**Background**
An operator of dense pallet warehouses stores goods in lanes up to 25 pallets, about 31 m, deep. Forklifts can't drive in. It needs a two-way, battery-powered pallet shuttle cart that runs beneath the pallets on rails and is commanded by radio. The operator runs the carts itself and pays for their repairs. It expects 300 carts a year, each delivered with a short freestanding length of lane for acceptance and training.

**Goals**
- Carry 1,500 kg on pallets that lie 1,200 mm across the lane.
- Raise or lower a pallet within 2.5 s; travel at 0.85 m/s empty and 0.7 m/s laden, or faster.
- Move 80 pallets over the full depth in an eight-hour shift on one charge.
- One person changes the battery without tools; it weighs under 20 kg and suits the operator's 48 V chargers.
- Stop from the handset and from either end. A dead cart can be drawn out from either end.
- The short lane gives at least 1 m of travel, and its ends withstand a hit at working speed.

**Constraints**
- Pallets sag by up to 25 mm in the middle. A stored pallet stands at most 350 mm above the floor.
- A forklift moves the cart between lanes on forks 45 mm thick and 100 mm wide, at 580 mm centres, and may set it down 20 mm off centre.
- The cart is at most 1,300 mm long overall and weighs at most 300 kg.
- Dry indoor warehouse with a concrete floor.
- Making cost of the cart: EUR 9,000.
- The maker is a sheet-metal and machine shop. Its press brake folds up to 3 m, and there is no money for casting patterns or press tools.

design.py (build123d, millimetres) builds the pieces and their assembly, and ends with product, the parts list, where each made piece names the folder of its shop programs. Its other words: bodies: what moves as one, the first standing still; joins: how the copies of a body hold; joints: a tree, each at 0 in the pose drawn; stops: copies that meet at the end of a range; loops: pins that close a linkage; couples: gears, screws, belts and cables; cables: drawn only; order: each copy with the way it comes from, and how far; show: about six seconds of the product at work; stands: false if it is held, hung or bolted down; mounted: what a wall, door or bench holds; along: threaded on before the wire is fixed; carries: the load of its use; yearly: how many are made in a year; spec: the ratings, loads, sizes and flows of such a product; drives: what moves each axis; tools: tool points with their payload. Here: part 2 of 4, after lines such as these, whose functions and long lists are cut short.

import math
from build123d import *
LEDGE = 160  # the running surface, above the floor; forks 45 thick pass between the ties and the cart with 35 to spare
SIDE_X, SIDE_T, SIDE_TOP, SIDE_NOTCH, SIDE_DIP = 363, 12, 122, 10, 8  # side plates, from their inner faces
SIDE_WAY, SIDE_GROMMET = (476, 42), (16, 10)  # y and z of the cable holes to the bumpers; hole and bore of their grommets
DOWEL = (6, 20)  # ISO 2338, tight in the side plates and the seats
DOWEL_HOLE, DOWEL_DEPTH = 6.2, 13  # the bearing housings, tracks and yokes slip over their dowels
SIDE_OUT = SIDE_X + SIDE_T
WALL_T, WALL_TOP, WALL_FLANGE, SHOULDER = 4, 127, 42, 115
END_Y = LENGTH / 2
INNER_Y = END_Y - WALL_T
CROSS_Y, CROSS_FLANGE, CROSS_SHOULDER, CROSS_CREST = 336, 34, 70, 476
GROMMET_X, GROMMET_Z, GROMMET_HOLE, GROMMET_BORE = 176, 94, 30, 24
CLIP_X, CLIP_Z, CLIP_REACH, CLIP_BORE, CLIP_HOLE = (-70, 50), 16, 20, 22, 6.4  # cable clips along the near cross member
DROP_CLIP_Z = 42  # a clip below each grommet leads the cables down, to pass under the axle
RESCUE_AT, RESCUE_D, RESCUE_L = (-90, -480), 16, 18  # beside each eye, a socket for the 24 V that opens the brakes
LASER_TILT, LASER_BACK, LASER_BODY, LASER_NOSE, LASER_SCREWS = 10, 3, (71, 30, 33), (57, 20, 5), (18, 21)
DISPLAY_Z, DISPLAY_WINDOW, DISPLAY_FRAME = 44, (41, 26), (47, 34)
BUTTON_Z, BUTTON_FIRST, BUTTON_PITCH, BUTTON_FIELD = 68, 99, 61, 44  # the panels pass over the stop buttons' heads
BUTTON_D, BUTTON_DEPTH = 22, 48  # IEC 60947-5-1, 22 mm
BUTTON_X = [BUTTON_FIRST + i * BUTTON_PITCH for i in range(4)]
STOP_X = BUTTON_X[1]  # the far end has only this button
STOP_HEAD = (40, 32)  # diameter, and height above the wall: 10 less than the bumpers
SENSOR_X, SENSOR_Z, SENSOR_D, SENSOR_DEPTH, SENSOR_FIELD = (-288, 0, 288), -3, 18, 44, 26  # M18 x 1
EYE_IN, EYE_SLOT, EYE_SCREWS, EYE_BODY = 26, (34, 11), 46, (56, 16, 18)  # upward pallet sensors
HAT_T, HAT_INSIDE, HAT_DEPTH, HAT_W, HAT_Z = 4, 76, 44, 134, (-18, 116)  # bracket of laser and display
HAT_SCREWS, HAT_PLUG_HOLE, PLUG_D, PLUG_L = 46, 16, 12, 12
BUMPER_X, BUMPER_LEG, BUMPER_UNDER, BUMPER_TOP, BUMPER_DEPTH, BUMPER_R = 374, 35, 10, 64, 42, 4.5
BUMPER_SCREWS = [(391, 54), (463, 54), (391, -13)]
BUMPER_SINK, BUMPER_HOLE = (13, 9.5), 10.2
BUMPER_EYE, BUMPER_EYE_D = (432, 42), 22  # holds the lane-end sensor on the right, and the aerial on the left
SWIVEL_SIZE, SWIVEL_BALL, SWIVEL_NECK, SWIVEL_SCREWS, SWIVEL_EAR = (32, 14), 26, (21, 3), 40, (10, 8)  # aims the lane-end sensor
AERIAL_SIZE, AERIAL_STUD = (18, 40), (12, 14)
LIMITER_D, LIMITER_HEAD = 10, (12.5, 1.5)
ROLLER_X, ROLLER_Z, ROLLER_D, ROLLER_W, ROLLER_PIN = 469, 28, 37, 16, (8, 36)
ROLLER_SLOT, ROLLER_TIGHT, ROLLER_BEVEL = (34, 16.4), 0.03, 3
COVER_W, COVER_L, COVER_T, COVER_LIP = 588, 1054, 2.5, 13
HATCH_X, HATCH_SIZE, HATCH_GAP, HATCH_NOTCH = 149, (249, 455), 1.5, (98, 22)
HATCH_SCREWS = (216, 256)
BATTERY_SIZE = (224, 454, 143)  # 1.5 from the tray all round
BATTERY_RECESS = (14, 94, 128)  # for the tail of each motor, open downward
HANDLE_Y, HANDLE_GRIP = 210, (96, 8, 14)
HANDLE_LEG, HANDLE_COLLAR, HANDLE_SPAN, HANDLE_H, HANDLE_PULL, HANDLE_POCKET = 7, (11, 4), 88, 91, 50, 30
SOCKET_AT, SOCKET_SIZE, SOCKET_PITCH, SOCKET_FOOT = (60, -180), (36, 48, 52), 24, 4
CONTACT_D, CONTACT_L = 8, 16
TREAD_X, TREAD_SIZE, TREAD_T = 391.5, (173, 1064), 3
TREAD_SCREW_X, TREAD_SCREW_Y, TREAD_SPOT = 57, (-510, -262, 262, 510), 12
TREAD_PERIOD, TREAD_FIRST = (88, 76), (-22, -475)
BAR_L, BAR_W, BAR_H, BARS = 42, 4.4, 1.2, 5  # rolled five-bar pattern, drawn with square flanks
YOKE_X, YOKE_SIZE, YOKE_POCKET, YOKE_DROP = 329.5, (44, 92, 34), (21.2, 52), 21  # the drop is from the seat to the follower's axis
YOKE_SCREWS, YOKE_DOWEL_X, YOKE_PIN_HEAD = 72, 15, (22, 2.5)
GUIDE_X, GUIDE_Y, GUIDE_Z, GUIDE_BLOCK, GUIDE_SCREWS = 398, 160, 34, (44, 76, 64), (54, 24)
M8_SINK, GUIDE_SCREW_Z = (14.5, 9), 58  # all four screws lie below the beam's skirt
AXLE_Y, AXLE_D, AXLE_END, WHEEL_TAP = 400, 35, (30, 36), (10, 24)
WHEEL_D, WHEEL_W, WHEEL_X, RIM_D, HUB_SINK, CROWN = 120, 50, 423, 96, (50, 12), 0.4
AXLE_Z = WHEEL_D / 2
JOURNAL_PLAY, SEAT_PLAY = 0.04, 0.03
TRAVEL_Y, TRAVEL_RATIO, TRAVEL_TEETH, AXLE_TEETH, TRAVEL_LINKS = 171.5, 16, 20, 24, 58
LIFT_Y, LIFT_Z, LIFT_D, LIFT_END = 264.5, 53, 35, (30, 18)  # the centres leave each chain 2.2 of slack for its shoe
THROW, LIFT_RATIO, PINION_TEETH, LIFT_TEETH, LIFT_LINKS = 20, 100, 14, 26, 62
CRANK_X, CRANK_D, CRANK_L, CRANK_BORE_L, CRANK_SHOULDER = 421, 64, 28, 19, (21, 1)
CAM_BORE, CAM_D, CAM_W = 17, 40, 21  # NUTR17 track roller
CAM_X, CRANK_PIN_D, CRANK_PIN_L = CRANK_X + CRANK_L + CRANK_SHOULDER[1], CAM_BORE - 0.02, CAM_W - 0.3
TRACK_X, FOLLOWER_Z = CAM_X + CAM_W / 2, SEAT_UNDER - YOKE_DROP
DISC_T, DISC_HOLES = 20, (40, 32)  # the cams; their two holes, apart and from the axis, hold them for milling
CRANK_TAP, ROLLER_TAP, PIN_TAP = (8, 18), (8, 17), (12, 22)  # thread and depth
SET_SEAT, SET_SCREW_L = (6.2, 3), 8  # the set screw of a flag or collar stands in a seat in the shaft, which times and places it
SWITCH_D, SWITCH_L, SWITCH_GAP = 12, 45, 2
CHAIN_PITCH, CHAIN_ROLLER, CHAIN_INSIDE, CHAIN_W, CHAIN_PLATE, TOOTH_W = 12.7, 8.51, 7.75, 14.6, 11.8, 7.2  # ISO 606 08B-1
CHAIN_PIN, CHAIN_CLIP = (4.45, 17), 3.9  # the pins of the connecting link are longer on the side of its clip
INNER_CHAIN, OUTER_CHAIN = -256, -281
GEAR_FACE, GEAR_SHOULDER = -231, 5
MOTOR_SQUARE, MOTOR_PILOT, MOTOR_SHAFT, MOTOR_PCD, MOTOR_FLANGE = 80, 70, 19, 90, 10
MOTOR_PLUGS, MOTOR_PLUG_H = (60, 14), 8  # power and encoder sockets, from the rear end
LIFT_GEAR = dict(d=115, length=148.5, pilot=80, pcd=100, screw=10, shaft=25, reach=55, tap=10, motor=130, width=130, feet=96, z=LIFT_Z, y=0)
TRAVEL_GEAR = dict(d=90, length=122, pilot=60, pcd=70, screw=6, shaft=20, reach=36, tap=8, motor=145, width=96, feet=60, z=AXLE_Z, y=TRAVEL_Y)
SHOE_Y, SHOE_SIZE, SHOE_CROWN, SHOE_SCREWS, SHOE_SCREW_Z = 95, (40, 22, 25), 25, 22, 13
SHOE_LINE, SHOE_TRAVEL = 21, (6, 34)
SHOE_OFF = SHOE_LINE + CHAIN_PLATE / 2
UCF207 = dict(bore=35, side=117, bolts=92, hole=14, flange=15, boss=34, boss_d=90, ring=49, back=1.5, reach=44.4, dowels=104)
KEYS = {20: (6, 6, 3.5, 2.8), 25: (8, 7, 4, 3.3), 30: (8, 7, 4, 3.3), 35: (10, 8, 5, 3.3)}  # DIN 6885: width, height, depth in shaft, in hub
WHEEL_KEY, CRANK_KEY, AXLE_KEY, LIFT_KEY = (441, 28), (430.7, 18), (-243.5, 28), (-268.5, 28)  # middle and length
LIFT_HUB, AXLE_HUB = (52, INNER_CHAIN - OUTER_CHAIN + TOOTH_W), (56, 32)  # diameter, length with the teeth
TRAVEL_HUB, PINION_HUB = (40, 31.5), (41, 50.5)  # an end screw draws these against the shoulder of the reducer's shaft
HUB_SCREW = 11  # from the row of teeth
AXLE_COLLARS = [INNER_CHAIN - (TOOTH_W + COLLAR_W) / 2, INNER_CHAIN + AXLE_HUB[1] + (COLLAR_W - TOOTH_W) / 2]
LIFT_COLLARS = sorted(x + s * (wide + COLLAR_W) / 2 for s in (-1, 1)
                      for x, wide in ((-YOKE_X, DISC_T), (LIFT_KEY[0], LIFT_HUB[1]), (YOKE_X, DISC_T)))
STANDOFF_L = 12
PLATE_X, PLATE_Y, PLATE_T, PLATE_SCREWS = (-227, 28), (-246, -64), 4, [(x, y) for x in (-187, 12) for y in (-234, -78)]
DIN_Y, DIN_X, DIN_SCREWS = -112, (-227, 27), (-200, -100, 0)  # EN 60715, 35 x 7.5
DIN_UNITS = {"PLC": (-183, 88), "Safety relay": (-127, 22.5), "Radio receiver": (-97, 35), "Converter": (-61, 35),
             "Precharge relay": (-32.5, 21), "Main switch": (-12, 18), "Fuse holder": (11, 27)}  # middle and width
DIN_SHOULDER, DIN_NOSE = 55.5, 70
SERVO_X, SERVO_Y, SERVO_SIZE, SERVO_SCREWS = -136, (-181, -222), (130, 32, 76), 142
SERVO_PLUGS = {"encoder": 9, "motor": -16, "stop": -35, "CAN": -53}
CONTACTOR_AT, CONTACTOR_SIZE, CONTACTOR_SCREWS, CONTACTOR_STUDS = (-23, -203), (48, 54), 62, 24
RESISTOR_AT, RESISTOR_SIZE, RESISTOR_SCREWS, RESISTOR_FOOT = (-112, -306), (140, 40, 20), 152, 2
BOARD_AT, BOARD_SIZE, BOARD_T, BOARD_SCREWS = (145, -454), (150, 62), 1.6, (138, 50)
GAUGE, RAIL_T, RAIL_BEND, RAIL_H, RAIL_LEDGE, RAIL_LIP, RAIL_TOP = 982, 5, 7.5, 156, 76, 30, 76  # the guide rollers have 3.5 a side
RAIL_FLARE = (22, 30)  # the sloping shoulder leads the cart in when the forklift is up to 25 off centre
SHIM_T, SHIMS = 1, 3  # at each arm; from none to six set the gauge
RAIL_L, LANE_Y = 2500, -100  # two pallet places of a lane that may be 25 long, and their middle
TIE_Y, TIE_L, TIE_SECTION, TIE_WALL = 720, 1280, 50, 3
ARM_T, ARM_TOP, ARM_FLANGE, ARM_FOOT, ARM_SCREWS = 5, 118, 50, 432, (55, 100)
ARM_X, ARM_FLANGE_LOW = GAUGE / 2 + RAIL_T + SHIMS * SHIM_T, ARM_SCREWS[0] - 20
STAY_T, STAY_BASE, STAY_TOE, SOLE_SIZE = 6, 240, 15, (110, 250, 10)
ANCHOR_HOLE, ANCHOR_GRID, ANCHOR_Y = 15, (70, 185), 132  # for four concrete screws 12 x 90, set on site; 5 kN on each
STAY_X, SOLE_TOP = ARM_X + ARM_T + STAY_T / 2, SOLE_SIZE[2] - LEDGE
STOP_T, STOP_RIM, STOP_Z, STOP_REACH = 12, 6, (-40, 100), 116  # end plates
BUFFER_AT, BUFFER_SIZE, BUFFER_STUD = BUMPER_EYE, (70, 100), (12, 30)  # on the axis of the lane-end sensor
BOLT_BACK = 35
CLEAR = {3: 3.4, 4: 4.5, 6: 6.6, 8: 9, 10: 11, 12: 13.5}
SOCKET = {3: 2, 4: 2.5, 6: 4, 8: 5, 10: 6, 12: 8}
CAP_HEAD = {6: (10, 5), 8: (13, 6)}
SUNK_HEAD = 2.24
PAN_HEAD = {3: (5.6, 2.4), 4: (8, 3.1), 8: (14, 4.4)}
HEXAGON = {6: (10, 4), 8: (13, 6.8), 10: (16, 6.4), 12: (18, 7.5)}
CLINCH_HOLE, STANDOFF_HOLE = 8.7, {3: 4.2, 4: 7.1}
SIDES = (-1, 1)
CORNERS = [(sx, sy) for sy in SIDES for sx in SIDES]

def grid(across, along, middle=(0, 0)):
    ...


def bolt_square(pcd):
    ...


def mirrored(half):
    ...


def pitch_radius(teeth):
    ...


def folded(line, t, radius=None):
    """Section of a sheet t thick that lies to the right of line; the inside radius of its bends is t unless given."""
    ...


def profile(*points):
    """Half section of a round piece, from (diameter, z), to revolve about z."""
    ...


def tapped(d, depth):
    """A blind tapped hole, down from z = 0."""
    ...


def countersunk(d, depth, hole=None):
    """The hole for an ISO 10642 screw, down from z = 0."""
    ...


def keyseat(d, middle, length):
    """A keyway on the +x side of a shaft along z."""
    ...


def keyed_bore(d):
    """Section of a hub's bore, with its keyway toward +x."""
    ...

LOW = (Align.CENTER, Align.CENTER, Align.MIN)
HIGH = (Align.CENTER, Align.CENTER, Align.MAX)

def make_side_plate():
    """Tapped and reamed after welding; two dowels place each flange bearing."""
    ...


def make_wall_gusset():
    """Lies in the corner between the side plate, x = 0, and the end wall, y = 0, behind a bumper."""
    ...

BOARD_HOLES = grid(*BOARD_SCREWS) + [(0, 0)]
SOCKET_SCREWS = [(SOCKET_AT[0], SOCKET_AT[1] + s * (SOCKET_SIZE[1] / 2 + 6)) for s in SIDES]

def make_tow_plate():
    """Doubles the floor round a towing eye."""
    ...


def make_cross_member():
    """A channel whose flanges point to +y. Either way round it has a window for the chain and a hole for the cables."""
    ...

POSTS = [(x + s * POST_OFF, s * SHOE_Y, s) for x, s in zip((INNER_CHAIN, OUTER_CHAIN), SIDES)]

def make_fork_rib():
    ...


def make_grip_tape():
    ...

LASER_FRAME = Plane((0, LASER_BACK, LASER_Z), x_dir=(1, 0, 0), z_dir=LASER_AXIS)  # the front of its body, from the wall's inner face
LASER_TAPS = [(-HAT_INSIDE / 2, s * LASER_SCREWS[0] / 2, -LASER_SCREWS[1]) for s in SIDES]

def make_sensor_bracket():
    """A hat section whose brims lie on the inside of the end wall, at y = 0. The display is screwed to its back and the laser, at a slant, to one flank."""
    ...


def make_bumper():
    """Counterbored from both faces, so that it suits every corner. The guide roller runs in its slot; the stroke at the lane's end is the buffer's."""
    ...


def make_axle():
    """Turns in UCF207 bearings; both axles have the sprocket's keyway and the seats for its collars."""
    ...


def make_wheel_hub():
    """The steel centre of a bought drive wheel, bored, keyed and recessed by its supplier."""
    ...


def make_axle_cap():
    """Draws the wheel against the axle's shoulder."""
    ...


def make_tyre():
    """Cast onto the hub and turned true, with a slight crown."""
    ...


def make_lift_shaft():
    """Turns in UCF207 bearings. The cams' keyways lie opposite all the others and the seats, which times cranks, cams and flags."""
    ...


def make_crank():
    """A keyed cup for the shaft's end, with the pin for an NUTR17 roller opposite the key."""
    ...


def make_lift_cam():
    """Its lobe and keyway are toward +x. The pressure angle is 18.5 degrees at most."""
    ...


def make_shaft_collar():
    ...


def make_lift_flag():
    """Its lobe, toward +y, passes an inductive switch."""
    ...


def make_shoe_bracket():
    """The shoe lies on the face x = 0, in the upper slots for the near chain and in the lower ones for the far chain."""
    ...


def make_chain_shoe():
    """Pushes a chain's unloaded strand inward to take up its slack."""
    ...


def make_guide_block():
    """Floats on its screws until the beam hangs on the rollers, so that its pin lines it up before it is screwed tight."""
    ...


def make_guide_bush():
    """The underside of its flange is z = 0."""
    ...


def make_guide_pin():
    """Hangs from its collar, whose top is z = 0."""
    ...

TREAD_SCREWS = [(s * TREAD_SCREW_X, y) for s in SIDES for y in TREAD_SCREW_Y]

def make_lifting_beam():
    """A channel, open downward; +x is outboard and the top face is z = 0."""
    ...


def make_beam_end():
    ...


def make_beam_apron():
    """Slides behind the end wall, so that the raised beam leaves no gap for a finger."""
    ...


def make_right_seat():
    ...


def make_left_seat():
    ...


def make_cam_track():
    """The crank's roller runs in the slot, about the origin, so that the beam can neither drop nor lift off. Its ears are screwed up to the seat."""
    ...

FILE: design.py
def make_follower_yoke():
    """Holds an NUTR17 roller over a cam. The top face, z = 0, lies on the seat."""
    wide, long, high = YOKE_SIZE
    with BuildPart() as yoke:
        with BuildSketch():
            RectangleRounded(wide, long, 4)
            RectangleRounded(*YOKE_POCKET, 6.5, mode=Mode.SUBTRACT)
        extrude(amount=-high)
        with Locations(*[Plane((0, s * YOKE_SCREWS / 2, -high), z_dir=(0, 0, -1)) for s in SIDES]):
            CounterBoreHole(CLEAR[8] / 2, M8_SINK[0] / 2, M8_SINK[1], high)
        with Locations(*[(YOKE_DOWEL_X, s * YOKE_SCREWS / 2) for s in SIDES]):
            Hole(DOWEL_HOLE / 2, DOWEL_DEPTH)
        with Locations(Plane((-wide / 2, 0, -YOKE_DROP), z_dir=(-1, 0, 0))):
            CounterSinkHole(CAM_BORE / 2, CAM_BORE / 2 + 0.5, wide, 90)
    return yoke.part


FOLLOWER_PIN_L = YOKE_SIZE[0] - 0.3


def make_follower_pin():
    """The underside of its head is z = 0; a screw and a washer draw it into the yoke."""
    (head, thick), long = YOKE_PIN_HEAD, FOLLOWER_PIN_L
    with BuildPart() as pin:
        revolve(profile((0, -thick), (head, -thick), (head, 0), (CRANK_PIN_D, 0), (CRANK_PIN_D, long - 0.5), (CRANK_PIN_D - 1, long), (0, long)), Axis.Z)
        with Locations((0, 0, long)):
            add(tapped(*ROLLER_TAP), mode=Mode.SUBTRACT)
    return pin.part


def tread_cells():
    """Middle of each field of five bars that reaches the plate, and the way its bars slope."""
    (px, py), (x0, y0) = TREAD_PERIOD, TREAD_FIRST
    cells = [(x0 + i * px / 2, y0 + j * py / 2, 1 if j % 2 else -1) for i in range(-3, 4) for j in range(-3, 30) if (i + j) % 2 == 0]
    return [c for c in cells if abs(c[0]) < (TREAD_SIZE[0] + px) / 2 and abs(c[1]) < (TREAD_SIZE[1] + py) / 2]


def cell_bars(slope):
    """Middle and angle of each bar, from the middle of its field."""
    px, py = TREAD_PERIOD
    return [(k * px / 2 / BARS, -slope * k * py / 2 / BARS, slope * math.degrees(math.atan2(py, px))) for k in range(-2, 3)]


def make_tread_plate():
    """Rolled tread plate, which the stockist shears to size and countersinks."""
    wide, long = TREAD_SIZE
    with BuildSketch() as bar:
        with BuildLine():
            for s in SIDES:
                ThreePointArc((-BAR_L / 2, 0), (0, s * BAR_W / 2), (BAR_L / 2, 0))
        make_face()
    with BuildPart() as plate:
        with BuildSketch():
            Rectangle(wide, long)
        extrude(amount=TREAD_T)
        with BuildSketch(Plane.XY.offset(TREAD_T)):
            with Locations(*[Location((x + u, y + v), turn) for x, y, slope in tread_cells() for u, v, turn in cell_bars(slope)]):
                add(bar.sketch)
            Rectangle(wide, long, mode=Mode.INTERSECT)
            with Locations(*TREAD_SCREWS):
                Circle(TREAD_SPOT / 2, mode=Mode.SUBTRACT)
        extrude(amount=BAR_H)
        with Locations(*[(x, y, TREAD_T) for x, y in TREAD_SCREWS]):
            add(countersunk(4, TREAD_T), mode=Mode.SUBTRACT)
    return plate.part


# ---------------------------------------------------------------- electrical plate and panel board
SERVO_FEET = [(SERVO_X + s * SERVO_SCREWS / 2, y) for y in SERVO_Y for s in SIDES]
CONTACTOR_FEET = [(CONTACTOR_AT[0], CONTACTOR_AT[1] + s * CONTACTOR_SCREWS / 2) for s in SIDES]
PLATE_TAPS = [(x, DIN_Y) for x in DIN_SCREWS] + SERVO_FEET + CONTACTOR_FEET


def make_electrical_plate():
    with BuildPart() as plate:
        with BuildSketch():
            with Locations((sum(PLATE_X) / 2, sum(PLATE_Y) / 2)):
                RectangleRounded(PLATE_X[1] - PLATE_X[0], PLATE_Y[1] - PLATE_Y[0], 4)
        extrude(amount=PLATE_T)
        with Locations(*PLATE_TAPS):
            Hole(4 / 2)
        with Locations(*[(x, y, PLATE_T) for x, y in PLATE_SCREWS]):
            add(countersunk(4, PLATE_T), mode=Mode.SUBTRACT)
    return plate.part


def make_panel_board():
    with BuildPart() as board:
        with BuildSketch():
            Rectangle(*BOARD_SIZE)
            with Locations(*BOARD_HOLES):
                Circle(3.2 / 2, mode=Mode.SUBTRACT)
        extrude(amount=BOARD_T)
    return board.part


# ---------------------------------------------------------------- rack lane
ARM_BOLTS = [(s * (TIE_Y + TIE_SECTION / 2 + BOLT_BACK), z) for s in SIDES for z in ARM_SCREWS]


def make_rail():
    """The web's inner face is x = 0, and the ledge is z = 0."""
    with BuildPart() as rail:
        with BuildSketch(Plane.XZ):
            add(folded([(-RAIL_LEDGE, -RAIL_LIP), (-RAIL_LEDGE, 0), (0, 0), (0, RAIL_H - RAIL_FLARE[1]), (RAIL_FLARE[0], RAIL_H),
                        (RAIL_TOP, RAIL_H), (RAIL_TOP, RAIL_H - RAIL_LIP)], RAIL_T, RAIL_BEND))
        extrude(amount=RAIL_L / 2, both=True)
        with BuildSketch(Plane.YZ):
            with Locations(*ARM_BOLTS):
                Circle(CLEAR[8] / 2)
        extrude(amount=RAIL_T, mode=Mode.SUBTRACT)
    return rail.part


def make_lane_tie():
    with BuildPart() as tie:
        with BuildSketch(Plane.YZ):
            RectangleRounded(TIE_SECTION, TIE_SECTION, 2 * TIE_WALL)
            RectangleRounded(TIE_SECTION - 2 * TIE_WALL, TIE_SECTION - 2 * TIE_WALL, TIE_WALL, mode=Mode.SUBTRACT)
        extrude(amount=TIE_L / 2, both=True)
    return tie.part


def rail_arm(hand):
    """Welded to a tie at y = 0; it carries the ledge, and its flange, x = 0, is bolted to the web over shims."""
    reach, foot, low, neck = TIE_L / 2 - ARM_X - 10, ARM_FOOT - ARM_X, SOLE_TOP, 3 * ARM_T
    with BuildPart() as arm:
        with BuildSketch(Plane.XZ):
            Polygon((foot, low), (reach, low), (reach, 0), (RAIL_TOP / 2, ARM_TOP), (neck, ARM_TOP), (neck, -RAIL_T), (foot, -RAIL_T), align=None)
        extrude(amount=-ARM_T)
        with BuildSketch(Plane.XY.offset(ARM_FLANGE_LOW)):
            add(folded([(neck, 0), (0, 0), (0, ARM_FLANGE)], ARM_T))
        extrude(amount=ARM_TOP - ARM_FLANGE_LOW)
        with BuildSketch(Plane.YZ):
            with Locations(*[(BOLT_BACK, z) for z in ARM_SCREWS]):
                Circle(CLEAR[8] / 2)
        extrude(amount=ARM_T, mode=Mode.SUBTRACT)
        if hand < 0:
            mirror(about=Plane.XZ, mode=Mode.REPLACE)
    return arm.part


def make_right_arm():
    return rail_arm(1)


def make_left_arm():
    return rail_arm(-1)


def make_arm_stay():
    """Stands along the lane, behind an arm's flange, and shares its bolts; x = 0 is the tie's face and y = 0 the ledge."""
    notch = 2 * ARM_T + 2
    with BuildPart() as stay:
        with BuildSketch():
            Polygon((ARM_T + STAY_T, SOLE_TOP), (STAY_BASE, SOLE_TOP), (STAY_BASE, SOLE_TOP + STAY_TOE), (ARM_FLANGE + STAY_TOE, ARM_TOP), (notch, ARM_TOP),
                    (notch, ARM_FLANGE_LOW), (ARM_T, -RAIL_T), (ARM_T, SOLE_TOP + STAY_T), align=None)
            with Locations(*[(BOLT_BACK, z) for z in ARM_SCREWS]):
                Circle(CLEAR[8] / 2, mode=Mode.SUBTRACT)
        extrude(amount=STAY_T / 2, both=True)
    return stay.part


def make_foot_plate():
    """Lies on the floor under an arm and its stay; y = 0 is the tie's face."""
    with BuildPart() as sole:
        with BuildSketch() as outline:
            Rectangle(*SOLE_SIZE[:2], align=(Align.CENTER, Align.MIN))
            fillet(outline.vertices().group_by(Axis.Y)[-1], 10)
            with Locations(*grid(*ANCHOR_GRID, (0, ANCHOR_Y))):
                Circle(ANCHOR_HOLE / 2, mode=Mode.SUBTRACT)
        extrude(amount=SOLE_SIZE[2])
    return sole.part


def make_rail_shim():
    """Covers an arm's flange; x = 0 is the line of the bolts and y = 0 the ledge."""
    with BuildPart() as shim:
        with BuildSketch():
            with Locations((0, (ARM_FLANGE_LOW + ARM_TOP) / 2)):
                RectangleRounded(2 * (ARM_FLANGE - BOLT_BACK), ARM_TOP - ARM_FLANGE_LOW, 3)
            with Locations(*[(0, z) for z in ARM_SCREWS]):
                Circle(CLEAR[8] / 2, mode=Mode.SUBTRACT)
        extrude(amount=SHIM_T / 2, both=True)
    return shim.part


def make_lane_stop():
    """Welded over a rail's end, along ledge, web and top; x = 0 is the web's inner face and y = 0 the ledge.
    It carries a buffer, and backs it as the sensor's target."""
    (low, high), inner, outer = STOP_Z, -STOP_REACH, RAIL_TOP + STOP_RIM
    with BuildPart() as stop:
        with BuildSketch() as outline:
            Polygon((inner, low), (outer, low), (outer, RAIL_H), (RAIL_FLARE[0] - STOP_RIM, RAIL_H), (-STOP_RIM, RAIL_H - RAIL_FLARE[1]),
                    (-STOP_RIM, high), (inner, high), align=None)
            fillet(outline.vertices(), STOP_T / 2)
            with Locations((BUFFER_AT[0] - GAUGE / 2, BUFFER_AT[1])):
                Circle(CLEAR[BUFFER_STUD[0]] / 2, mode=Mode.SUBTRACT)
        extrude(amount=STOP_T / 2, both=True)
    return stop.part


def make_buffer():
    """Its base plate is z = 0, and its stud points to -z."""
    (d, long), (stud, stud_l) = BUFFER_SIZE, BUFFER_STUD
    with BuildPart() as buffer:
        revolve(profile((0, long), (d, long), (d, 0), (stud, 0), (stud, 1 - stud_l), (stud - 2, -stud_l), (0, -stud_l)), Axis.Z)
        fillet(buffer.edges().group_by(Axis.Z)[-1], 6)
    return buffer.part


# ---------------------------------------------------------------- bought drive parts
def make_bearing_housing(unit):
    """Housing and outer ring of a square flange unit, on its mounting face z = 0."""
    ring, middle = unit["ring"] + 0.1, unit["flange"] + 4
    with BuildPart() as housing:
        with BuildSketch():
            RectangleRounded(unit["side"], unit["side"], (unit["side"] - unit["bolts"]) / 2)
            with Locations(*grid(unit["bolts"], unit["bolts"])):
                Circle(unit["hole"] / 2, mode=Mode.SUBTRACT)
            with Locations(*[(0, s * unit["dowels"] / 2) for s in SIDES]):
                Circle(DOWEL_HOLE / 2, mode=Mode.SUBTRACT)
        extrude(amount=unit["flange"])
        Cylinder(unit["boss_d"] / 2, unit["boss"], align=LOW)
        fillet(housing.edges().group_by(Axis.Z)[-1], 4)
        revolve(profile((0, 0), (ring + 16, 0), (ring + 16, middle - 9), (ring, middle - 9), (ring, middle - 4.1), (ring + 10, middle - 4.1),
                        (ring + 10, middle + 4.1), (ring, middle + 4.1), (ring, middle + 9), (ring + 16, middle + 9), (ring + 16, unit["boss"]),
                        (0, unit["boss"])), Axis.Z, mode=Mode.SUBTRACT)
    return housing.part


def make_bearing_ring(unit):
    """Its inner ring with the row of balls, and the set screw's hole toward +x."""
    bore, ring, middle = unit["bore"], unit["ring"], unit["flange"] + 4
    with BuildPart() as inner:
        revolve(profile((bore + 2, unit["back"]), (ring, unit["back"]), (ring, middle - 4), (ring + 10, middle - 4), (ring + 10, middle + 4),
                        (ring, middle + 4), (ring, unit["reach"]), (bore + 2, unit["reach"]), (bore, unit["reach"] - 1),
                        (bore, unit["back"] + 1)), Axis.Z)
        with Locations(Plane((0, 0, unit["reach"] - 5), z_dir=(1, 0, 0))):
            Cylinder(6 / 2, ring, align=LOW, mode=Mode.SUBTRACT)
    return inner.part


def teeth_outline(teeth):
    """A sprocket's teeth, with a roller seat on +y."""
    radius, seat = pitch_radius(teeth), CHAIN_ROLLER / 2 + 0.08
    with BuildSketch() as wheel:
        Circle(radius + 2.5)
        with PolarLocations(radius, teeth, 90):
            Circle(seat, mode=Mode.SUBTRACT)
            Polygon((-2, -3.7), (4, -6.6), (4, 6.6), (-2, 3.7), align=None, mode=Mode.SUBTRACT)
    return wheel.sketch


def make_sprocket(bore, hub, teeth):
    """For a shaft or an axle. The teeth are at z = 0, and the hub points to +z, with a set screw over the key."""
    with BuildPart() as sprocket:
        with Locations((0, 0, -TOOTH_W / 2)):
            Cylinder(hub[0] / 2, hub[1], align=LOW)
        extrude(teeth_outline(teeth), amount=TOOTH_W / 2, both=True)
        extrude(keyed_bore(bore), amount=hub[1], both=True, mode=Mode.SUBTRACT)
        with Locations(Plane((0, 0, HUB_SCREW), z_dir=(1, 0, 0))):
            Cylinder(6 / 2, hub[0], align=LOW, mode=Mode.SUBTRACT)
    return sprocket.part


def make_pinion(gear, hub, teeth, *rows):
    """For a reducer, whose shaft's shoulder is z = 0; rows are the x of its chains."""
    with BuildPart() as pinion:
        Cylinder(hub[0] / 2, hub[1], align=LOW)
        for x in rows:
            extrude(Plane.XY.offset(GEAR_FACE - GEAR_SHOULDER - x) * teeth_outline(teeth), amount=TOOTH_W / 2, both=True)
        extrude(keyed_bore(gear["shaft"]), amount=hub[1], mode=Mode.SUBTRACT)
    return pinion.part


def strand(small, large, centres, links, shoe=None):
    """The pins of half a chain, from the back of a sprocket at the origin over +y to the back of one on +x, and round a shoe's point if there is one."""
    r1, r2 = pitch_radius(small), pitch_radius(large)
    lean = math.asin((r2 - r1) / centres)
    wraps = (math.pi / 2 - lean, math.pi / 2 + lean)
    if shoe:
        wraps = [math.pi - math.atan2(shoe.Y, x) - math.acos(r / math.hypot(x, shoe.Y)) for x, r in ((shoe.X, r1), (centres - shoe.X, r2))]
    seated = [[k * math.tau / teeth for k in range(round(wrap / math.tau * teeth) + 1)] for teeth, wrap in zip((small, large), wraps)]
    pins = [Vector(-r1 * math.cos(a), r1 * math.sin(a)) for a in seated[0]]
    last = [Vector(centres + r2 * math.cos(a), r2 * math.sin(a)) for a in reversed(seated[1])]
    if shoe:
        free = round((shoe - pins[-1]).length / CHAIN_PITCH)
        pins += [pins[-1] + (shoe - pins[-1]) * k / free for k in range(1, free + 1)]
    free = links // 2 - len(pins) - len(last) + 2
    return pins + [pins[-1] + (last[0] - pins[-1]) * k / free for k in range(1, free)] + last


def make_chain(small, large, centres, links, shoe=None):
    # The shoe is on the -y strand, and the connecting link's clip on the -z side; one rigid piece
    pins = strand(small, large, centres, links) + [Vector(p.X, -p.Y) for p in strand(small, large, centres, links, shoe)[-2:0:-1]]
    waists = [Location((a + b) / 2, math.degrees(math.atan2((b - a).Y, (b - a).X))) for a, b in zip(pins, pins[1:] + pins[:1])]
    (pin_d, pin_l), link = CHAIN_PIN, links // 4
    with BuildPart() as chain:
        with BuildSketch(Plane.XY.offset(CHAIN_INSIDE / 2), Plane.XY.offset(-CHAIN_W / 2)):
            with Locations(*pins):
                Circle(CHAIN_PLATE / 2)
            with Locations(*waists):
                Rectangle(CHAIN_PITCH / 2, CHAIN_ROLLER)
        extrude(amount=(CHAIN_W - CHAIN_INSIDE) / 2)
        with Locations(*pins):
            Cylinder(CHAIN_ROLLER / 2, CHAIN_INSIDE)
            Cylinder(pin_d / 2, pin_l)
        with Locations(*pins[link:link + 2]):
            Cylinder(pin_d / 2, pin_l / 2 + CHAIN_CLIP, align=HIGH)
        with BuildSketch(Plane.XY.offset(-CHAIN_W / 2)):
            with Locations(waists[link]):
                SlotCenterToCenter(CHAIN_PITCH, CHAIN_ROLLER)
        extrude(amount=-CHAIN_CLIP / 2)
    return chain.part


def make_reducer_housing(gear):
    """Its output face is z = 0, and the motor's adapter is at +z."""
    d, long, shaft = gear["d"], gear["length"], gear["shaft"] + 5.1
    adapter = long - 42
    with BuildPart() as housing:
        revolve(profile((0, -4), (gear["pilot"] - 1, -4), (gear["pilot"] - 0.03, -3.5), (gear["pilot"] - 0.03, 0), (d - 2, 0), (d, 1),
                        (d, adapter), (0, adapter)), Axis.Z)
        with BuildSketch(Plane.XY.offset(adapter)):
            RectangleRounded(MOTOR_SQUARE + 4, MOTOR_SQUARE + 4, 8)
        extrude(amount=long - adapter)
        revolve(profile((0, -4), (shaft, -4), (shaft, 28), (d - 22, 28), (d - 22, adapter - 8), (40.1, adapter - 8), (40.1, long - 4),
                        (MOTOR_PILOT, long - 4), (MOTOR_PILOT, long), (0, long)), Axis.Z, mode=Mode.SUBTRACT)
        with Locations(*bolt_square(gear["pcd"])):
            Cylinder(gear["screw"] / 2, 20, align=LOW, mode=Mode.SUBTRACT)
        with Locations(*[(x, y, long) for x, y in bolt_square(MOTOR_PCD)]):
            Cylinder(6 / 2, 14, align=HIGH, mode=Mode.SUBTRACT)
    return housing.part


def make_reducer_output(gear, key):
    """Output shaft and planet carriers."""
    shaft, carrier, top = gear["shaft"], gear["d"] - 24, gear["length"] - 50.1
    with BuildPart() as output:
        revolve(profile((0, -gear["reach"]), (shaft - 2, -gear["reach"]), (shaft, 1 - gear["reach"]), (shaft, -GEAR_SHOULDER),
                        (shaft + 5, -GEAR_SHOULDER), (shaft + 5, 28.1), (carrier, 28.1), (carrier, top), (12.2, top), (12.2, 36), (0, 36)), Axis.Z)
        with Locations((0, 0, -gear["reach"])):
            Cylinder(gear["tap"] / 2, 2.5 * gear["tap"], align=LOW, mode=Mode.SUBTRACT)
        add(keyseat(shaft, key[0] - GEAR_FACE, key[1]), mode=Mode.SUBTRACT)
    return output.part


def make_reducer_input(gear):
    """Sun gear and the clamp hub for the motor's shaft."""
    long = gear["length"]
    with BuildPart() as hub:
        revolve(profile((0, 36.2), (12, 36.2), (12, long - 49.9), (40, long - 49.9), (40, long - 8), (MOTOR_SHAFT, long - 8),
                        (MOTOR_SHAFT, long - 36), (0, long - 36)), Axis.Z)
    return hub.part


def make_motor_case(gear):
    """Flange, stator, brake and encoder of an 80 mm servo. Its flange face is z = 0, and its sockets are on +x."""
    long, half = gear["motor"], MOTOR_SQUARE / 2
    brake, encoder = long - 52, long - 24
    with BuildPart() as case:
        with BuildSketch():
            RectangleRounded(MOTOR_SQUARE, MOTOR_SQUARE, 6)
            with Locations(*bolt_square(MOTOR_PCD)):
                Circle(CLEAR[6] / 2, mode=Mode.SUBTRACT)
        extrude(amount=MOTOR_FLANGE)
        Cylinder((MOTOR_PILOT - 0.03) / 2, 3, align=HIGH)
        for low, high, square in ((MOTOR_FLANGE, brake, MOTOR_SQUARE), (brake, encoder, MOTOR_SQUARE - 2), (encoder, long, MOTOR_SQUARE - 6)):
            with BuildSketch(Plane.XY.offset(low)):
                Rectangle(square, square)
                Rectangle(MOTOR_PCD - 13, MOTOR_PCD - 13, rotation=45, mode=Mode.INTERSECT)
            extrude(amount=high - low)
        for back, wide in zip(MOTOR_PLUGS, (20, 14)):
            with Locations((half - 4, 0, long - back)):
                Box(2 * MOTOR_PLUG_H + 3, 24, wide, align=(Align.MIN, Align.CENTER, Align.CENTER))
        revolve(profile((0, -3), (20.1, -3), (20.1, 14), (42, 14), (42, brake - 6), (15.1, brake - 6), (15.1, brake + 10), (58, brake + 10),
                        (58, brake + 16), (15.1, brake + 16), (15.1, encoder + 8), (37, encoder + 8), (37, encoder + 12), (0, encoder + 12)),
                Axis.Z, mode=Mode.SUBTRACT)
    return case.part


def make_motor_rotor(gear):
    """Shaft with the magnets, the brake disc and the encoder disc."""
    brake, encoder = gear["motor"] - 52, gear["motor"] - 24
    with BuildPart() as rotor:
        revolve(profile((0, -35), (MOTOR_SHAFT - 2, -35), (MOTOR_SHAFT, -34), (MOTOR_SHAFT, -3), (20, -3), (20, 14.1), (41, 14.1), (41, brake - 6.1),
                        (15, brake - 6.1), (15, brake + 10.2), (56, brake + 10.2), (56, brake + 15.8), (15, brake + 15.8), (15, encoder + 9),
                        (35, encoder + 9), (35, encoder + 11), (0, encoder + 11)), Axis.Z)
    return rotor.part


def make_roller_core(bore, wide, race, rim):
    """Inner ring of a sealed roller, with its side rings."""
    with BuildPart() as core:
        revolve(profile((bore, 0), (rim, 0), (rim, 2.5), (race, 2.5), (race, wide - 2.5), (rim, wide - 2.5), (rim, wide), (bore, wide)), Axis.Z)
    return core.part


def make_roller_ring(d, wide, race, rim, bevel=0.5):
    low, high = 0.5, wide - 0.5
    with BuildPart() as ring:
        revolve(profile((rim + 0.6, low), (d - 2 * bevel, low), (d, low + bevel), (d, high - bevel), (d - 2 * bevel, high), (rim + 0.6, high),
                        (rim + 0.6, wide - 2.6), (race + 0.06, wide - 2.6), (race + 0.06, 2.6), (rim + 0.6, 2.6)), Axis.Z)
    return ring.part


def make_key(shaft, length, form="A"):
    """DIN 6885, as it lies in a shaft along z. Form A has round ends, AB has its +z end square, and B both."""
    width, height, depth, _ = KEYS[shaft]
    with BuildPart() as key:
        with BuildSketch(Plane.YZ.offset(shaft / 2 - depth)):
            SlotOverall(length, width, rotation=90)
            if form != "A":
                Rectangle(width, length / 2, align=(Align.CENTER, Align.MIN))
            if form == "B":
                Rectangle(width, length / 2, align=(Align.CENTER, Align.MAX))
        extrude(amount=height)
    return key.part


# ---------------------------------------------------------------- bought electrical parts
HANDLE_FOOT = BATTERY_SIZE[2] + COVER_T - 0.5 - HANDLE_H  # above the pack's underside, when pushed in


def make_battery():
    """A steel-cased pack with a pull-up handle in each end of its top, and recesses for the blind-mate socket and the motors."""
    wide, long, high = BATTERY_SIZE
    notch, deep = HATCH_NOTCH
    socket = (SOCKET_AT[0] - HATCH_X, SOCKET_AT[1])
    with BuildPart() as pack:
        Box(wide, long, high, align=LOW)
        chamfer(pack.edges().group_by(Axis.Z)[0], 4)
        with Locations(*[(0, s * long / 2, high) for s in SIDES]):
            Box(notch + 4, 2 * deep + 30, HANDLE_POCKET, align=HIGH, mode=Mode.SUBTRACT)
        with Locations(*[(x, y, HANDLE_FOOT) for x, y in grid(HANDLE_SPAN, 2 * HANDLE_Y)]):
            Cylinder(HANDLE_COLLAR[0] / 2 + 0.1, HANDLE_PULL + HANDLE_COLLAR[1], align=LOW, mode=Mode.SUBTRACT)
            Cylinder(HANDLE_LEG / 2 + 0.1, HANDLE_H, align=LOW, mode=Mode.SUBTRACT)
        with Locations((socket[0] - 5, socket[1], 0)):
            Box(SOCKET_SIZE[0] + 12, SOCKET_SIZE[1] + 28, SOCKET_SIZE[2] + 1, align=LOW, mode=Mode.SUBTRACT)
        with Locations(*[(socket[0], socket[1] + s * SOCKET_PITCH / 2, SOCKET_SIZE[2]) for s in SIDES]):
            Cylinder(CONTACT_D / 2, CONTACT_L + 4, align=LOW, mode=Mode.SUBTRACT)
        with Locations(*[(-wide / 2, gear["y"]) for gear in (LIFT_GEAR, TRAVEL_GEAR)]):
            Box(*BATTERY_RECESS, align=(Align.MIN, Align.CENTER, Align.MIN), mode=Mode.SUBTRACT)
        with Locations(*[(x, y, high) for x, y in grid(*HATCH_SCREWS)]):
            Hole(4 / 2, 9)
    return pack.part


def make_battery_handle():
    """A fingertip draws it up until its collars stop it; there is then 81 by 35 for the hand above the hatch."""
    long, wide, high = HANDLE_GRIP
    with BuildPart() as handle:
        with BuildSketch(Plane.YZ):
            with Locations((0, HANDLE_H - high / 2)):
                RectangleRounded(wide, high, 3)
        extrude(amount=long / 2, both=True)
        with Locations(*[(s * HANDLE_SPAN / 2, 0) for s in SIDES]):
            Cylinder(HANDLE_LEG / 2, HANDLE_H - high / 2, align=LOW)
            Cylinder(HANDLE_COLLAR[0] / 2, HANDLE_COLLAR[1], align=LOW)
    return handle.part


def make_battery_socket():
    wide, long, high = SOCKET_SIZE
    with BuildPart() as socket:
        Box(wide, long, high, align=LOW)
        Box(16, long + 24, SOCKET_FOOT, align=LOW)
        with Locations(*[(0, y - SOCKET_AT[1]) for _, y in SOCKET_SCREWS]):
            Hole(CLEAR[4] / 2)
        chamfer(socket.edges().group_by(Axis.Z)[-1], 1.5)
        with Locations(*[(0, s * SOCKET_PITCH / 2, high) for s in SIDES]):
            add(make_socket_contact(), mode=Mode.SUBTRACT)
    return socket.part


def make_socket_contact():
    with BuildPart() as contact:
        Cylinder(CONTACT_D / 2, 2 * CONTACT_L)
        with Locations((0, 0, -CONTACT_L)):
            Box(CONTACT_D + 4, CONTACT_D + 4, 6, align=LOW)
        chamfer(contact.edges().group_by(Axis.Z)[-1], 1.5)
    return contact.part


def make_din_rail():
    with BuildPart() as rail:
        with BuildSketch(Plane.YZ):
            Polygon(*mirrored([(13.5, 0), (13.5, 6.5), (17.5, 6.5), (17.5, 7.5), (12.5, 7.5), (12.5, 1)]), align=None)
        extrude(amount=(DIN_X[1] - DIN_X[0]) / 2, both=True)
        with Locations(*[(x - sum(DIN_X) / 2, 0) for x in DIN_SCREWS]):
            Hole(CLEAR[4] / 2)
    return rail.part

def make_din_unit(name):
    """A modular housing to DIN 43880, with a row of plug-in terminals on each shoulder and a sprung foot for the rail."""
    wide = DIN_UNITS[name][1]
    with BuildPart() as unit:
        with BuildSketch(Plane.YZ):
            Polygon(*mirrored([(17.6, 7.5), (17.6, 6.4), (16.9, 6.4), (17.9, 3), (45, 3), (45, DIN_SHOULDER - 10), (42, DIN_SHOULDER - 10),
                               (42, DIN_SHOULDER), (25, DIN_SHOULDER), (25, DIN_SHOULDER - 10), (22.5, DIN_SHOULDER - 10), (22.5, DIN_NOSE - 3)]), align=None)
        extrude(amount=wide / 2, both=True)
        with Locations((0, 0, DIN_NOSE - 3)):
            Box(wide - 8, 10 if name == "Main switch" else 30, 3, align=LOW)
    return unit.part


def make_servo_drive():
    long, wide, high = SERVO_SIZE
    with BuildPart() as drive:
        Box(long, wide, high - 8, align=LOW)
        Box(SERVO_SCREWS + 12, 20, 3, align=LOW)
        with Locations((0, -wide / 2, 6)), GridLocations(8, 0, 15, 1):  # cooling fins
            Box(4, 10, high, align=LOW, mode=Mode.SUBTRACT)
        with Locations((45, 2, 0)):  # supply plug
            Box(38, 26, high, align=LOW)
        with Locations(*[(x, 0, 0) for x in SERVO_PLUGS.values()]):
            Box(13, 20, high, align=LOW)
        with Locations(*[(s * SERVO_SCREWS / 2, 0) for s in SIDES]):
            Hole(CLEAR[4] / 2)
    return drive.part


def make_contactor():
    d, high = CONTACTOR_SIZE
    with BuildPart() as contactor:
        Cylinder(d / 2, high, align=LOW)
        fillet(contactor.edges().group_by(Axis.Z)[-1], 3)
        with BuildSketch():
            SlotCenterToCenter(CONTACTOR_SCREWS, 14, rotation=90)
        extrude(amount=3)
        with Locations(*[(s * CONTACTOR_STUDS / 2, 0, high) for s in SIDES]):
            Cylinder(5, 8, align=LOW)
        with Locations(*[(0, s * CONTACTOR_SCREWS / 2) for s in SIDES]):
            Hole(CLEAR[4] / 2)
    return contactor.part


def make_brake_resistor():
    with BuildPart() as resistor:
        Box(*RESISTOR_SIZE, align=LOW)
        chamfer(resistor.edges().filter_by(Axis.X).group_by(Axis.Z)[-1], 3)
        Box(RESISTOR_SCREWS + 12, RESISTOR_SIZE[1] / 2, RESISTOR_FOOT, align=LOW)
        with Locations(*[(s * RESISTOR_SCREWS / 2, 0) for s in SIDES]):
            Hole(CLEAR[4] / 2)
    return resistor.part


def make_display():
    """Its nose stands in the wall's window, and its plug is at the back."""
    with BuildPart() as display:
        Box(HAT_INSIDE - 10, DISPLAY_WINDOW[1] + 6, HAT_DEPTH - 1, align=HIGH)
        Box(DISPLAY_WINDOW[0] - 1, DISPLAY_WINDOW[1] - 1, WALL_T, align=LOW)
        with Locations((0, 0, 1 - HAT_DEPTH)):
            Cylinder(PLUG_D / 2, PLUG_L, align=HIGH)
            with Locations(*[(s * HAT_SCREWS / 2, 0) for s in SIDES]):
                Cylinder(4 / 2, 8, align=LOW, mode=Mode.SUBTRACT)
    return display.part


def make_ranging_laser():
    """It looks along +z through the wall's window, and its -x side lies on the bracket's flank."""
    with BuildPart() as laser:
        with Locations(((LASER_BODY[0] - HAT_INSIDE) / 2, 0, 0)):
            Box(*LASER_BODY, align=HIGH)
        Box(*LASER_NOSE, align=LOW)
        with Locations((0, 0, -LASER_BODY[2])):
            Cylinder(PLUG_D / 2, PLUG_L, align=HIGH)
        with Locations(*[Plane(p, z_dir=(-1, 0, 0)) for p in LASER_TAPS]):
            Hole(4 / 2, 8)
    return laser.part


def make_aerial():
    (d, high), (stud, stud_l) = AERIAL_SIZE, AERIAL_STUD
    with BuildPart() as aerial:
        revolve(profile((0, high), (d, high), (d, 0), (stud, 0), (stud, -stud_l), (0, -stud_l)), Axis.Z)
        fillet(aerial.edges().group_by(Axis.Z)[-1], 2)
    return aerial.part


def make_pallet_sensor():
    """Hangs under the wall's flange, z = 0, with its lens in the slot."""
    with BuildPart() as sensor:
        Box(*EYE_BODY, align=HIGH)
        Box(EYE_SLOT[0] - 1, EYE_SLOT[1] - 1, WALL_T - 0.5, align=LOW)
        with Locations(*[(s * EYE_SCREWS / 2, 0) for s in SIDES]):
            Hole(3 / 2, 7)
    return sensor.part


def make_round_sensor():
    with BuildPart() as sensor:
        revolve(profile((0, 7), (21, 7), (21, 0), (SENSOR_D, 0), (SENSOR_D, 6 - SENSOR_DEPTH), (11, 6 - SENSOR_DEPTH), (11, -SENSOR_DEPTH),
                        (0, -SENSOR_DEPTH)), Axis.Z)
        fillet(sensor.edges().group_by(Axis.Z)[-1], 3)
    return sensor.part


def make_end_sensor():
    """The wall's outer face is z = 0."""
    with BuildPart() as sensor:
        revolve(profile((0, 7), (SENSOR_D - 2, 7), (SENSOR_D, 6), (SENSOR_D, 6 - SENSOR_DEPTH), (11, 6 - SENSOR_DEPTH), (11, -SENSOR_DEPTH),
                        (0, -SENSOR_DEPTH)), Axis.Z)
    return sensor.part


def make_swivel_mount():
    """Lies behind the wall, z = 0, and grips a ball."""
    (d, long), (ear, thick) = SWIVEL_SIZE, SWIVEL_EAR
    with BuildPart() as mount:
        Cylinder(d / 2, long, align=HIGH)
        with BuildSketch():
            SlotCenterToCenter(SWIVEL_SCREWS, ear)
        extrude(amount=-thick)
        with Locations(*[(s * SWIVEL_SCREWS / 2, 0) for s in SIDES]):
            Hole(4 / 2)
        with Locations((0, 0, -long / 2)):
            Sphere(SWIVEL_BALL / 2 + 0.02, mode=Mode.SUBTRACT)
    return mount.part


def make_swivel_ball():
    """The sensor's locknut bears on its neck, clear of the mount."""
    with BuildPart() as ball:
        Sphere(SWIVEL_BALL / 2)
        Cylinder(SWIVEL_BALL, SWIVEL_SIZE[1], mode=Mode.INTERSECT)
        Cylinder(SWIVEL_NECK[0] / 2, SWIVEL_SIZE[1] / 2 + SWIVEL_NECK[1], align=HIGH)
        Hole(SENSOR_D / 2)
    return ball.part


def make_rescue_socket():
    """Its flange lies under the floor, z = 0, and the plug goes into its mouth."""
    with BuildPart() as socket:
        revolve(profile((12, -4), (RESCUE_D + 3, -4), (RESCUE_D + 5, -3), (RESCUE_D + 5, 0), (RESCUE_D, 0), (RESCUE_D, RESCUE_L), (0, RESCUE_L),
                        (0, -2), (8, -2), (8, 6), (12, 6)), Axis.Z)
    return socket.part


def make_lift_switch():
    with BuildPart() as switch:
        Cylinder(SWITCH_D / 2, SWITCH_L, align=HIGH)
        chamfer(switch.edges().filter_by(GeomType.CIRCLE), 0.5)
    return switch.part


def make_button_body():
    with BuildPart() as body:
        revolve(profile((0, -2), (18, -2), (18, 1), (25.2, 1), (25.2, 3.5), (28, 3.5), (32, 1), (32, 0), (BUTTON_D, 0), (BUTTON_D, -20),
                        (19, -20), (19, -BUTTON_DEPTH), (0, -BUTTON_DEPTH)), Axis.Z)
    return body.part


def make_button_cap():
    with BuildPart() as cap:
        revolve(profile((0, -2), (18, -2), (18, 1), (25, 1), (25, 4), (0, 4)), Axis.Z)
        fillet(cap.edges().group_by(Axis.Z)[-1], 1)
    return cap.part


def make_stop_cap():
    """A mushroom head, to be struck with the palm."""
    d, high = STOP_HEAD
    with BuildPart() as cap:
        revolve(profile((0, -2), (18, -2), (18, 1), (25, 1), (25, high - 16), (d, high - 12), (d, high), (0, high)), Axis.Z)
        fillet(cap.edges().group_by(Axis.Z)[-1], 6)
    return cap.part


def make_cable_clip():
    """A ring on a stem, whose split barb snaps through the web behind z = 0."""
    with BuildPart() as clip:
        revolve(profile((0, CLIP_REACH - CLIP_BORE / 2), (8, CLIP_REACH - CLIP_BORE / 2), (8, 2), (16, 2), (16, 0), (CLIP_HOLE - 0.1, 0),
                        (CLIP_HOLE - 0.1, -WALL_T), (CLIP_HOLE + 0.8, -WALL_T), (4, -WALL_T - 5), (0, -WALL_T - 5)), Axis.Z)
        Box(1.6, 10, WALL_T + 5, align=HIGH, mode=Mode.SUBTRACT)
        with Locations(Plane((0, 0, CLIP_REACH), z_dir=(1, 0, 0))):
            Cylinder(CLIP_BORE / 2 + 2, 9)
            Cylinder(CLIP_BORE / 2, 9, mode=Mode.SUBTRACT)
    return clip.part


def make_grommet(hole, bore, wall):
    half = wall / 2
    with BuildPart() as grommet:
        revolve(profile((bore, -half - 3), (hole + 7, -half - 3), (hole + 7, -half), (hole, -half), (hole, half), (hole + 2, half),
                        (hole - 2, half + 4), (bore, half + 4)), Axis.Z)
    return grommet.part


# ---------------------------------------------------------------- fasteners
def make_screw(kind, d, length):
    tip = [(d, 0.4 - length), (d - 0.8, -length), (0, -length)]
    with BuildPart() as screw:
        if kind == "ISO4762":
            (head, key), top = CAP_HEAD[d], d
            revolve(profile((0, d), (head - 0.2 * d, d), (head, 0.9 * d), (head, 0), (d, 0), *tip), Axis.Z)
        elif kind == "ISO10642":
            key, top = SOCKET[d], 0
            revolve(profile((0, 0), (SUNK_HEAD * d, 0), (d, (1 - SUNK_HEAD) * d / 2), *tip), Axis.Z)
        elif kind in ("ISO7045", "ISO7380"):
            key, (head, top) = SOCKET[d], PAN_HEAD[d]
            revolve(profile((0, top), (head, top), (head, 0), (d, 0), *tip), Axis.Z)
            fillet(screw.edges().group_by(Axis.Z)[-1], 0.6 * top if kind == "ISO7045" else 0.85 * top)
        elif kind == "ISO4026":
            key, top = d / 2, 0
            revolve(profile((0, 0), (d, 0), *tip), Axis.Z)
        else:
            key, top = 0, 0
            revolve(profile((0, 0), (d, 0), *tip), Axis.Z)
            with BuildSketch():
                RegularPolygon(HEXAGON[d][0] / 2, 6, major_radius=False)
            extrude(amount=HEXAGON[d][1])
        if key:
            with BuildSketch(Plane.XY.offset(top)):
                if kind == "ISO7045":
                    with PolarLocations(0, 2, angular_range=180):
                        Rectangle(d, d / 4)
                else:
                    RegularPolygon(key / 2, 6, major_radius=False)
            extrude(amount=-0.4 * d, mode=Mode.SUBTRACT)
    return screw.part


def make_nut(d, flats, high, insert=0):
    with BuildPart() as nut:
        with BuildSketch():
            RegularPolygon(flats / 2, 6, major_radius=False)
            Circle(d / 2, mode=Mode.SUBTRACT)
        extrude(amount=high)
        if insert:
            revolve(profile((d, high), (flats - 0.8, high), (0.8 * flats, high + insert), (d, high + insert)), Axis.Z)
    return nut.part


def make_ring(bore, d, high):
    """A washer or a standoff."""
    with BuildPart() as ring:
        revolve(profile((bore, 0), (d, 0), (d, high), (bore, high)), Axis.Z)
    return ring.part


def make_limiter():
    """Takes a screw's preload past the plastic. The underside of its head is z = 0."""
    (head, thick), long = LIMITER_HEAD, BUMPER_DEPTH - BUMPER_SINK[1]
    with BuildPart() as limiter:
        revolve(profile((CLEAR[6], -long), (LIMITER_D, -long), (LIMITER_D, 0), (head, 0), (head, thick), (CLEAR[6], thick)), Axis.Z)
    return limiter.part


def make_clinch_nut():
    with BuildPart() as nut:
        revolve(profile((6, -0.9), (CLINCH_HOLE, -0.9), (CLINCH_HOLE, 0), (11, 0), (11, 4), (6, 4)), Axis.Z)
    return nut.part


def make_dowel(d, length):
    with BuildPart() as dowel:
        Cylinder(d / 2, length, align=LOW)
        chamfer(dowel.edges().filter_by(GeomType.CIRCLE), d / 10)
    return dowel.part


# ---------------------------------------------------------------- assembly
UP, DOWN, RIGHT, LEFT, BACK, FRONT = (0, 0, 1), (0, 0, -1), (1, 0, 0), (-1, 0, 0), (0, 1, 0), (0, -1, 0)
NEAR, FAR = Location((0, 0, 0)), Location((0, 0, 0), (0, 0, 180))
ENDS = (NEAR, FAR)
GEARS = (LIFT_GEAR, TRAVEL_GEAR)


def at(x, y, z, axis=UP, toward=None):
    """Puts a piece's origin there, its z along axis, and its x toward the given way: else up on pieces that lie across the lane, and right on others."""
    return Location(Plane((x, y, z + LEDGE), x_dir=toward or (UP if axis[0] else RIGHT), z_dir=axis))


def across(side):
    return (side, 0, 0)


def over_key(bore):
    """Height above the shaft's axis of the top of a set screw 6 long that bears on the key."""
    _, height, depth, _ = KEYS[bore]
    return bore / 2 - depth + height + 6


if __name__ == "__main__":
    side_plate, cross_member, fork_rib = make_side_plate(), make_cross_member(), make_fork_rib()
    sensor_bracket, bumper, panel_board = make_sensor_bracket(), make_bumper(), make_panel_board()
    axle, wheel_hub, tyre, axle_cap = make_axle(), make_wheel_hub(), make_tyre(), make_axle_cap()
    lift_shaft, crank, lift_flag, shoe_bracket, chain_shoe = make_lift_shaft(), make_crank(), make_lift_flag(), make_shoe_bracket(), make_chain_shoe()
    guide_block, guide_bush, guide_pin, cam_track = make_guide_block(), make_guide_bush(), make_guide_pin(), make_cam_track()
    lift_cam, shaft_collar, follower_yoke, follower_pin = make_lift_cam(), make_shaft_collar(), make_follower_yoke(), make_follower_pin()
    arm_stay, foot_plate, rail_shim = make_arm_stay(), make_foot_plate(), make_rail_shim()
    tow_plate, rescue_socket, end_sensor = make_tow_plate(), make_rescue_socket(), make_end_sensor()
    swivel_mount, swivel_ball = make_swivel_mount(), make_swivel_ball()
    lifting_beam, beam_end, right_seat, left_seat, tread_plate = make_lifting_beam(), make_beam_end(), make_right_seat(), make_left_seat(), make_tread_plate()
    beam_apron, cable_clip, wall_gusset, grip_tape, buffer = make_beam_apron(), make_cable_clip(), make_wall_gusset(), make_grip_tape(), make_buffer()
    rail, lane_tie, right_arm, left_arm, lane_stop = make_rail(), make_lane_tie(), make_right_arm(), make_left_arm(), make_lane_stop()
    housing, ring, handle = make_bearing_housing(UCF207), make_bearing_ring(UCF207), make_battery_handle()
    cam_core, cam_roller = make_roller_core(CAM_BORE, CAM_W, 22, 27), make_roller_ring(CAM_D, CAM_W, 22, 27)
    guide_core, guide_roller = make_roller_core(ROLLER_PIN[0], ROLLER_W, 12, 15), make_roller_ring(ROLLER_D, ROLLER_W, 12, 15, ROLLER_BEVEL)
    lift_sprocket, axle_sprocket = make_sprocket(LIFT_D, LIFT_HUB, LIFT_TEETH), make_sprocket(AXLE_D, AXLE_HUB, AXLE_TEETH)
    lift_pinion = make_pinion(LIFT_GEAR, PINION_HUB, PINION_TEETH, INNER_CHAIN, OUTER_CHAIN)
    travel_sprocket = make_pinion(TRAVEL_GEAR, TRAVEL_HUB, TRAVEL_TEETH, INNER_CHAIN)
    lift_chain = make_chain(PINION_TEETH, LIFT_TEETH, LIFT_Y, LIFT_LINKS, Vector(SHOE_Y, SHOE_LINE))
    travel_chain = make_chain(TRAVEL_TEETH, AXLE_TEETH, AXLE_Y - TRAVEL_Y, TRAVEL_LINKS)
    wheel_key, crank_key = make_key(AXLE_END[0], WHEEL_KEY[1]), make_key(LIFT_END[0], CRANK_KEY[1], "AB")
    lift_key, cam_key = make_key(LIFT_D, LIFT_KEY[1]), make_key(LIFT_D, DISC_T, "B")
    servo_drive, laser, pallet_sensor, round_sensor = make_servo_drive(), make_ranging_laser(), make_pallet_sensor(), make_round_sensor()
    lift_switch, button_body, button_cap, stop_cap = make_lift_switch(), make_button_body(), make_button_cap(), make_stop_cap()
    grommet, side_grommet = make_grommet(GROMMET_HOLE, GROMMET_BORE, WALL_T), make_grommet(*SIDE_GROMMET, SIDE_T)
    m3x6_pan, m4x6_pan, m4x8_pan, m4x10_pan, m4x12_pan = [make_screw("ISO7045", *size) for size in ((3, 6), (4, 6), (4, 8), (4, 10), (4, 12))]
    m3x10_sunk, m4x8_sunk, m4x10_sunk = [make_screw("ISO10642", *size) for size in ((3, 10), (4, 8), (4, 10))]
    m6x20_sunk, m8x25_sunk, m10x25_sunk, m12x25_sunk = [make_screw("ISO10642", *size) for size in ((6, 20), (8, 25), (10, 25), (12, 25))]
    m6x12, m6x20, m6x45 = [make_screw("ISO4762", 6, length) for length in (12, 20, 45)]
    m8x20, m8x25, m8x35, m8x45 = [make_screw("ISO4762", 8, length) for length in (20, 25, 35, 45)]
    m6x20_hex, m10x25_hex, m12x30_hex = [make_screw("ISO4017", *size) for size in ((6, 20), (10, 25), (12, 30))]
    m8x16_button, m8x30_button = [make_screw("ISO7380", 8, length) for length in (16, 30)]
    set_screw, seated_screw = make_screw("ISO4026", 6, 6), make_screw("ISO4026", 6, SET_SCREW_L)
    clinch_nut, buffer_nut, roller_pin, dowel = make_clinch_nut(), make_nut(12, 18, 10.8, 3.6), make_dowel(*ROLLER_PIN), make_dowel(*DOWEL)
    m8_nut, switch_nut, sensor_nut, button_nut = make_nut(8, *HEXAGON[8], 2.4), make_nut(SWITCH_D, 18, 6), make_nut(SENSOR_D, 24, 4), make_nut(BUTTON_D, 27, 5)
    foot_washer, roller_washer, limiter, contact = make_ring(8.4, 21, 4), make_ring(8.4, 24, 2), make_limiter(), make_socket_contact()
    pinion_washer, rescue_nut = make_ring(10.5, 30, 2.5), make_nut(RESCUE_D, 24, 8)
    board_standoff, plate_standoff = make_ring(3, STANDOFF_HOLE[3], STANDOFF_L), make_ring(4, STANDOFF_HOLE[4], STANDOFF_L)

    web, tie_face = GAUGE / 2, TIE_Y + TIE_SECTION / 2
    wheels = [at(sx * WHEEL_X, sy * AXLE_Y, AXLE_Z, across(sx)) for sx, sy in CORNERS]
    axle_units = [at(sx * SIDE_OUT, sy * AXLE_Y, AXLE_Z, across(sx)) for sx, sy in CORNERS]
    lift_units = [at(sx * SIDE_OUT, sy * LIFT_Y, LIFT_Z, across(sx)) for sx, sy in CORNERS]
    cranks = [at(sx * CRANK_X, sy * LIFT_Y, LIFT_Z, across(sx)) for sx, sy in CORNERS]
    cams = [at(sx * CAM_X, sy * LIFT_Y, LIFT_Z - THROW, across(sx)) for sx, sy in CORNERS]
    discs = [at(sx * YOKE_X, sy * LIFT_Y, LIFT_Z, RIGHT, DOWN) for sx, sy in CORNERS]
    followers = [at(sx * YOKE_X, sy * LIFT_Y, FOLLOWER_Z, across(sx)) for sx, sy in CORNERS]
    collars = [at(x, s * LIFT_Y, LIFT_Z, RIGHT) for s in SIDES for x in LIFT_COLLARS] + [at(x, AXLE_Y, AXLE_Z, RIGHT) for x in AXLE_COLLARS]
    clips = ([at(x, -CROSS_Y - WALL_T, CLIP_Z, FRONT) for x in CLIP_X]
             + [at(-GROMMET_X, s * (CROSS_Y + WALL_T), DROP_CLIP_Z, (0, s, 0), UP) for s in SIDES])
    shoes = [(x, y, LIFT_Z - s * SHOE_OFF, s) for x, y, s in POSTS]
    guides = [at(sx * GUIDE_X, sy * GUIDE_Y, GUIDE_Z, UP, across(sx)) for sx, sy in CORNERS]
    rollers = [at(sx * ROLLER_X, sy * (END_Y + BUMPER_DEPTH / 2), ROLLER_Z - ROLLER_W / 2) for sx, sy in CORNERS]
    bumper_seats = [at(sx * x, sy * (END_Y + BUMPER_DEPTH - BUMPER_SINK[1]), z, (0, sy, 0)) for sx, sy in CORNERS for x, z in BUMPER_SCREWS]
    lift_gear, travel_gear = [at(GEAR_FACE, g["y"], g["z"], RIGHT) for g in GEARS]
    lift_hub, travel_hub = [at(GEAR_FACE - GEAR_SHOULDER, g["y"], g["z"], LEFT) for g in GEARS]
    lift_motor, travel_motor = motors = [at(GEAR_FACE + g["length"], g["y"], g["z"], RIGHT) for g in GEARS]
    buttons = [at(x, -END_Y, BUTTON_Z, FRONT) for x in BUTTON_X] + [FAR * at(STOP_X, -END_Y, BUTTON_Z, FRONT)]
    sensors = [end * at(x, -END_Y, SENSOR_Z, FRONT) for end in ENDS for x in SENSOR_X]
    end_sensors = [end * at(BUMPER_EYE[0], -END_Y, BUMPER_EYE[1], FRONT) for end in ENDS]
    aerial_seat, display_seat = at(-BUMPER_EYE[0], -END_Y, BUMPER_EYE[1], FRONT), at(0, 1 - INNER_Y, DISPLAY_Z, FRONT)
    lasers = [end * at(0, -INNER_Y, 0) * Location(LASER_FRAME) for end in ENDS]
    buffers = [at(sx * BUFFER_AT[0], LANE_Y + sy * RAIL_L / 2, BUFFER_AT[1], (0, -sy, 0)) for sx, sy in CORNERS]
    hub_screws = [(INNER_CHAIN - HUB_SCREW, -LIFT_Y, LIFT_Z + over_key(LIFT_D)), (OUTER_CHAIN + HUB_SCREW, LIFT_Y, LIFT_Z + over_key(LIFT_D)),
                  (INNER_CHAIN + HUB_SCREW, AXLE_Y, AXLE_Z + over_key(AXLE_D))]
    seated = Location(Plane((LIFT_D / 2 - SET_SEAT[1] + SET_SCREW_L, 0, 0), z_dir=RIGHT))
    radial = Location(Plane(((UCF207["bore"] - JOURNAL_PLAY) / 2 + 6, 0, UCF207["reach"] - 5), z_dir=RIGHT))
    flipped = Location((0, 0, 0), (180, 0, 0))

    assembly = Compound(children=[
        *[at(s * web, LANE_Y, 0, UP, across(s)) * rail for s in SIDES],  # Rail
        *[at(0, LANE_Y + s * TIE_Y, TIE_SECTION / 2 - LEDGE) * lane_tie for s in SIDES],  # Lane tie
        *[at(s * ARM_X, LANE_Y + s * tie_face, 0, UP, across(s)) * right_arm for s in SIDES],  # Right arm
        *[at(-s * ARM_X, LANE_Y + s * tie_face, 0, UP, across(-s)) * left_arm for s in SIDES],  # Left arm
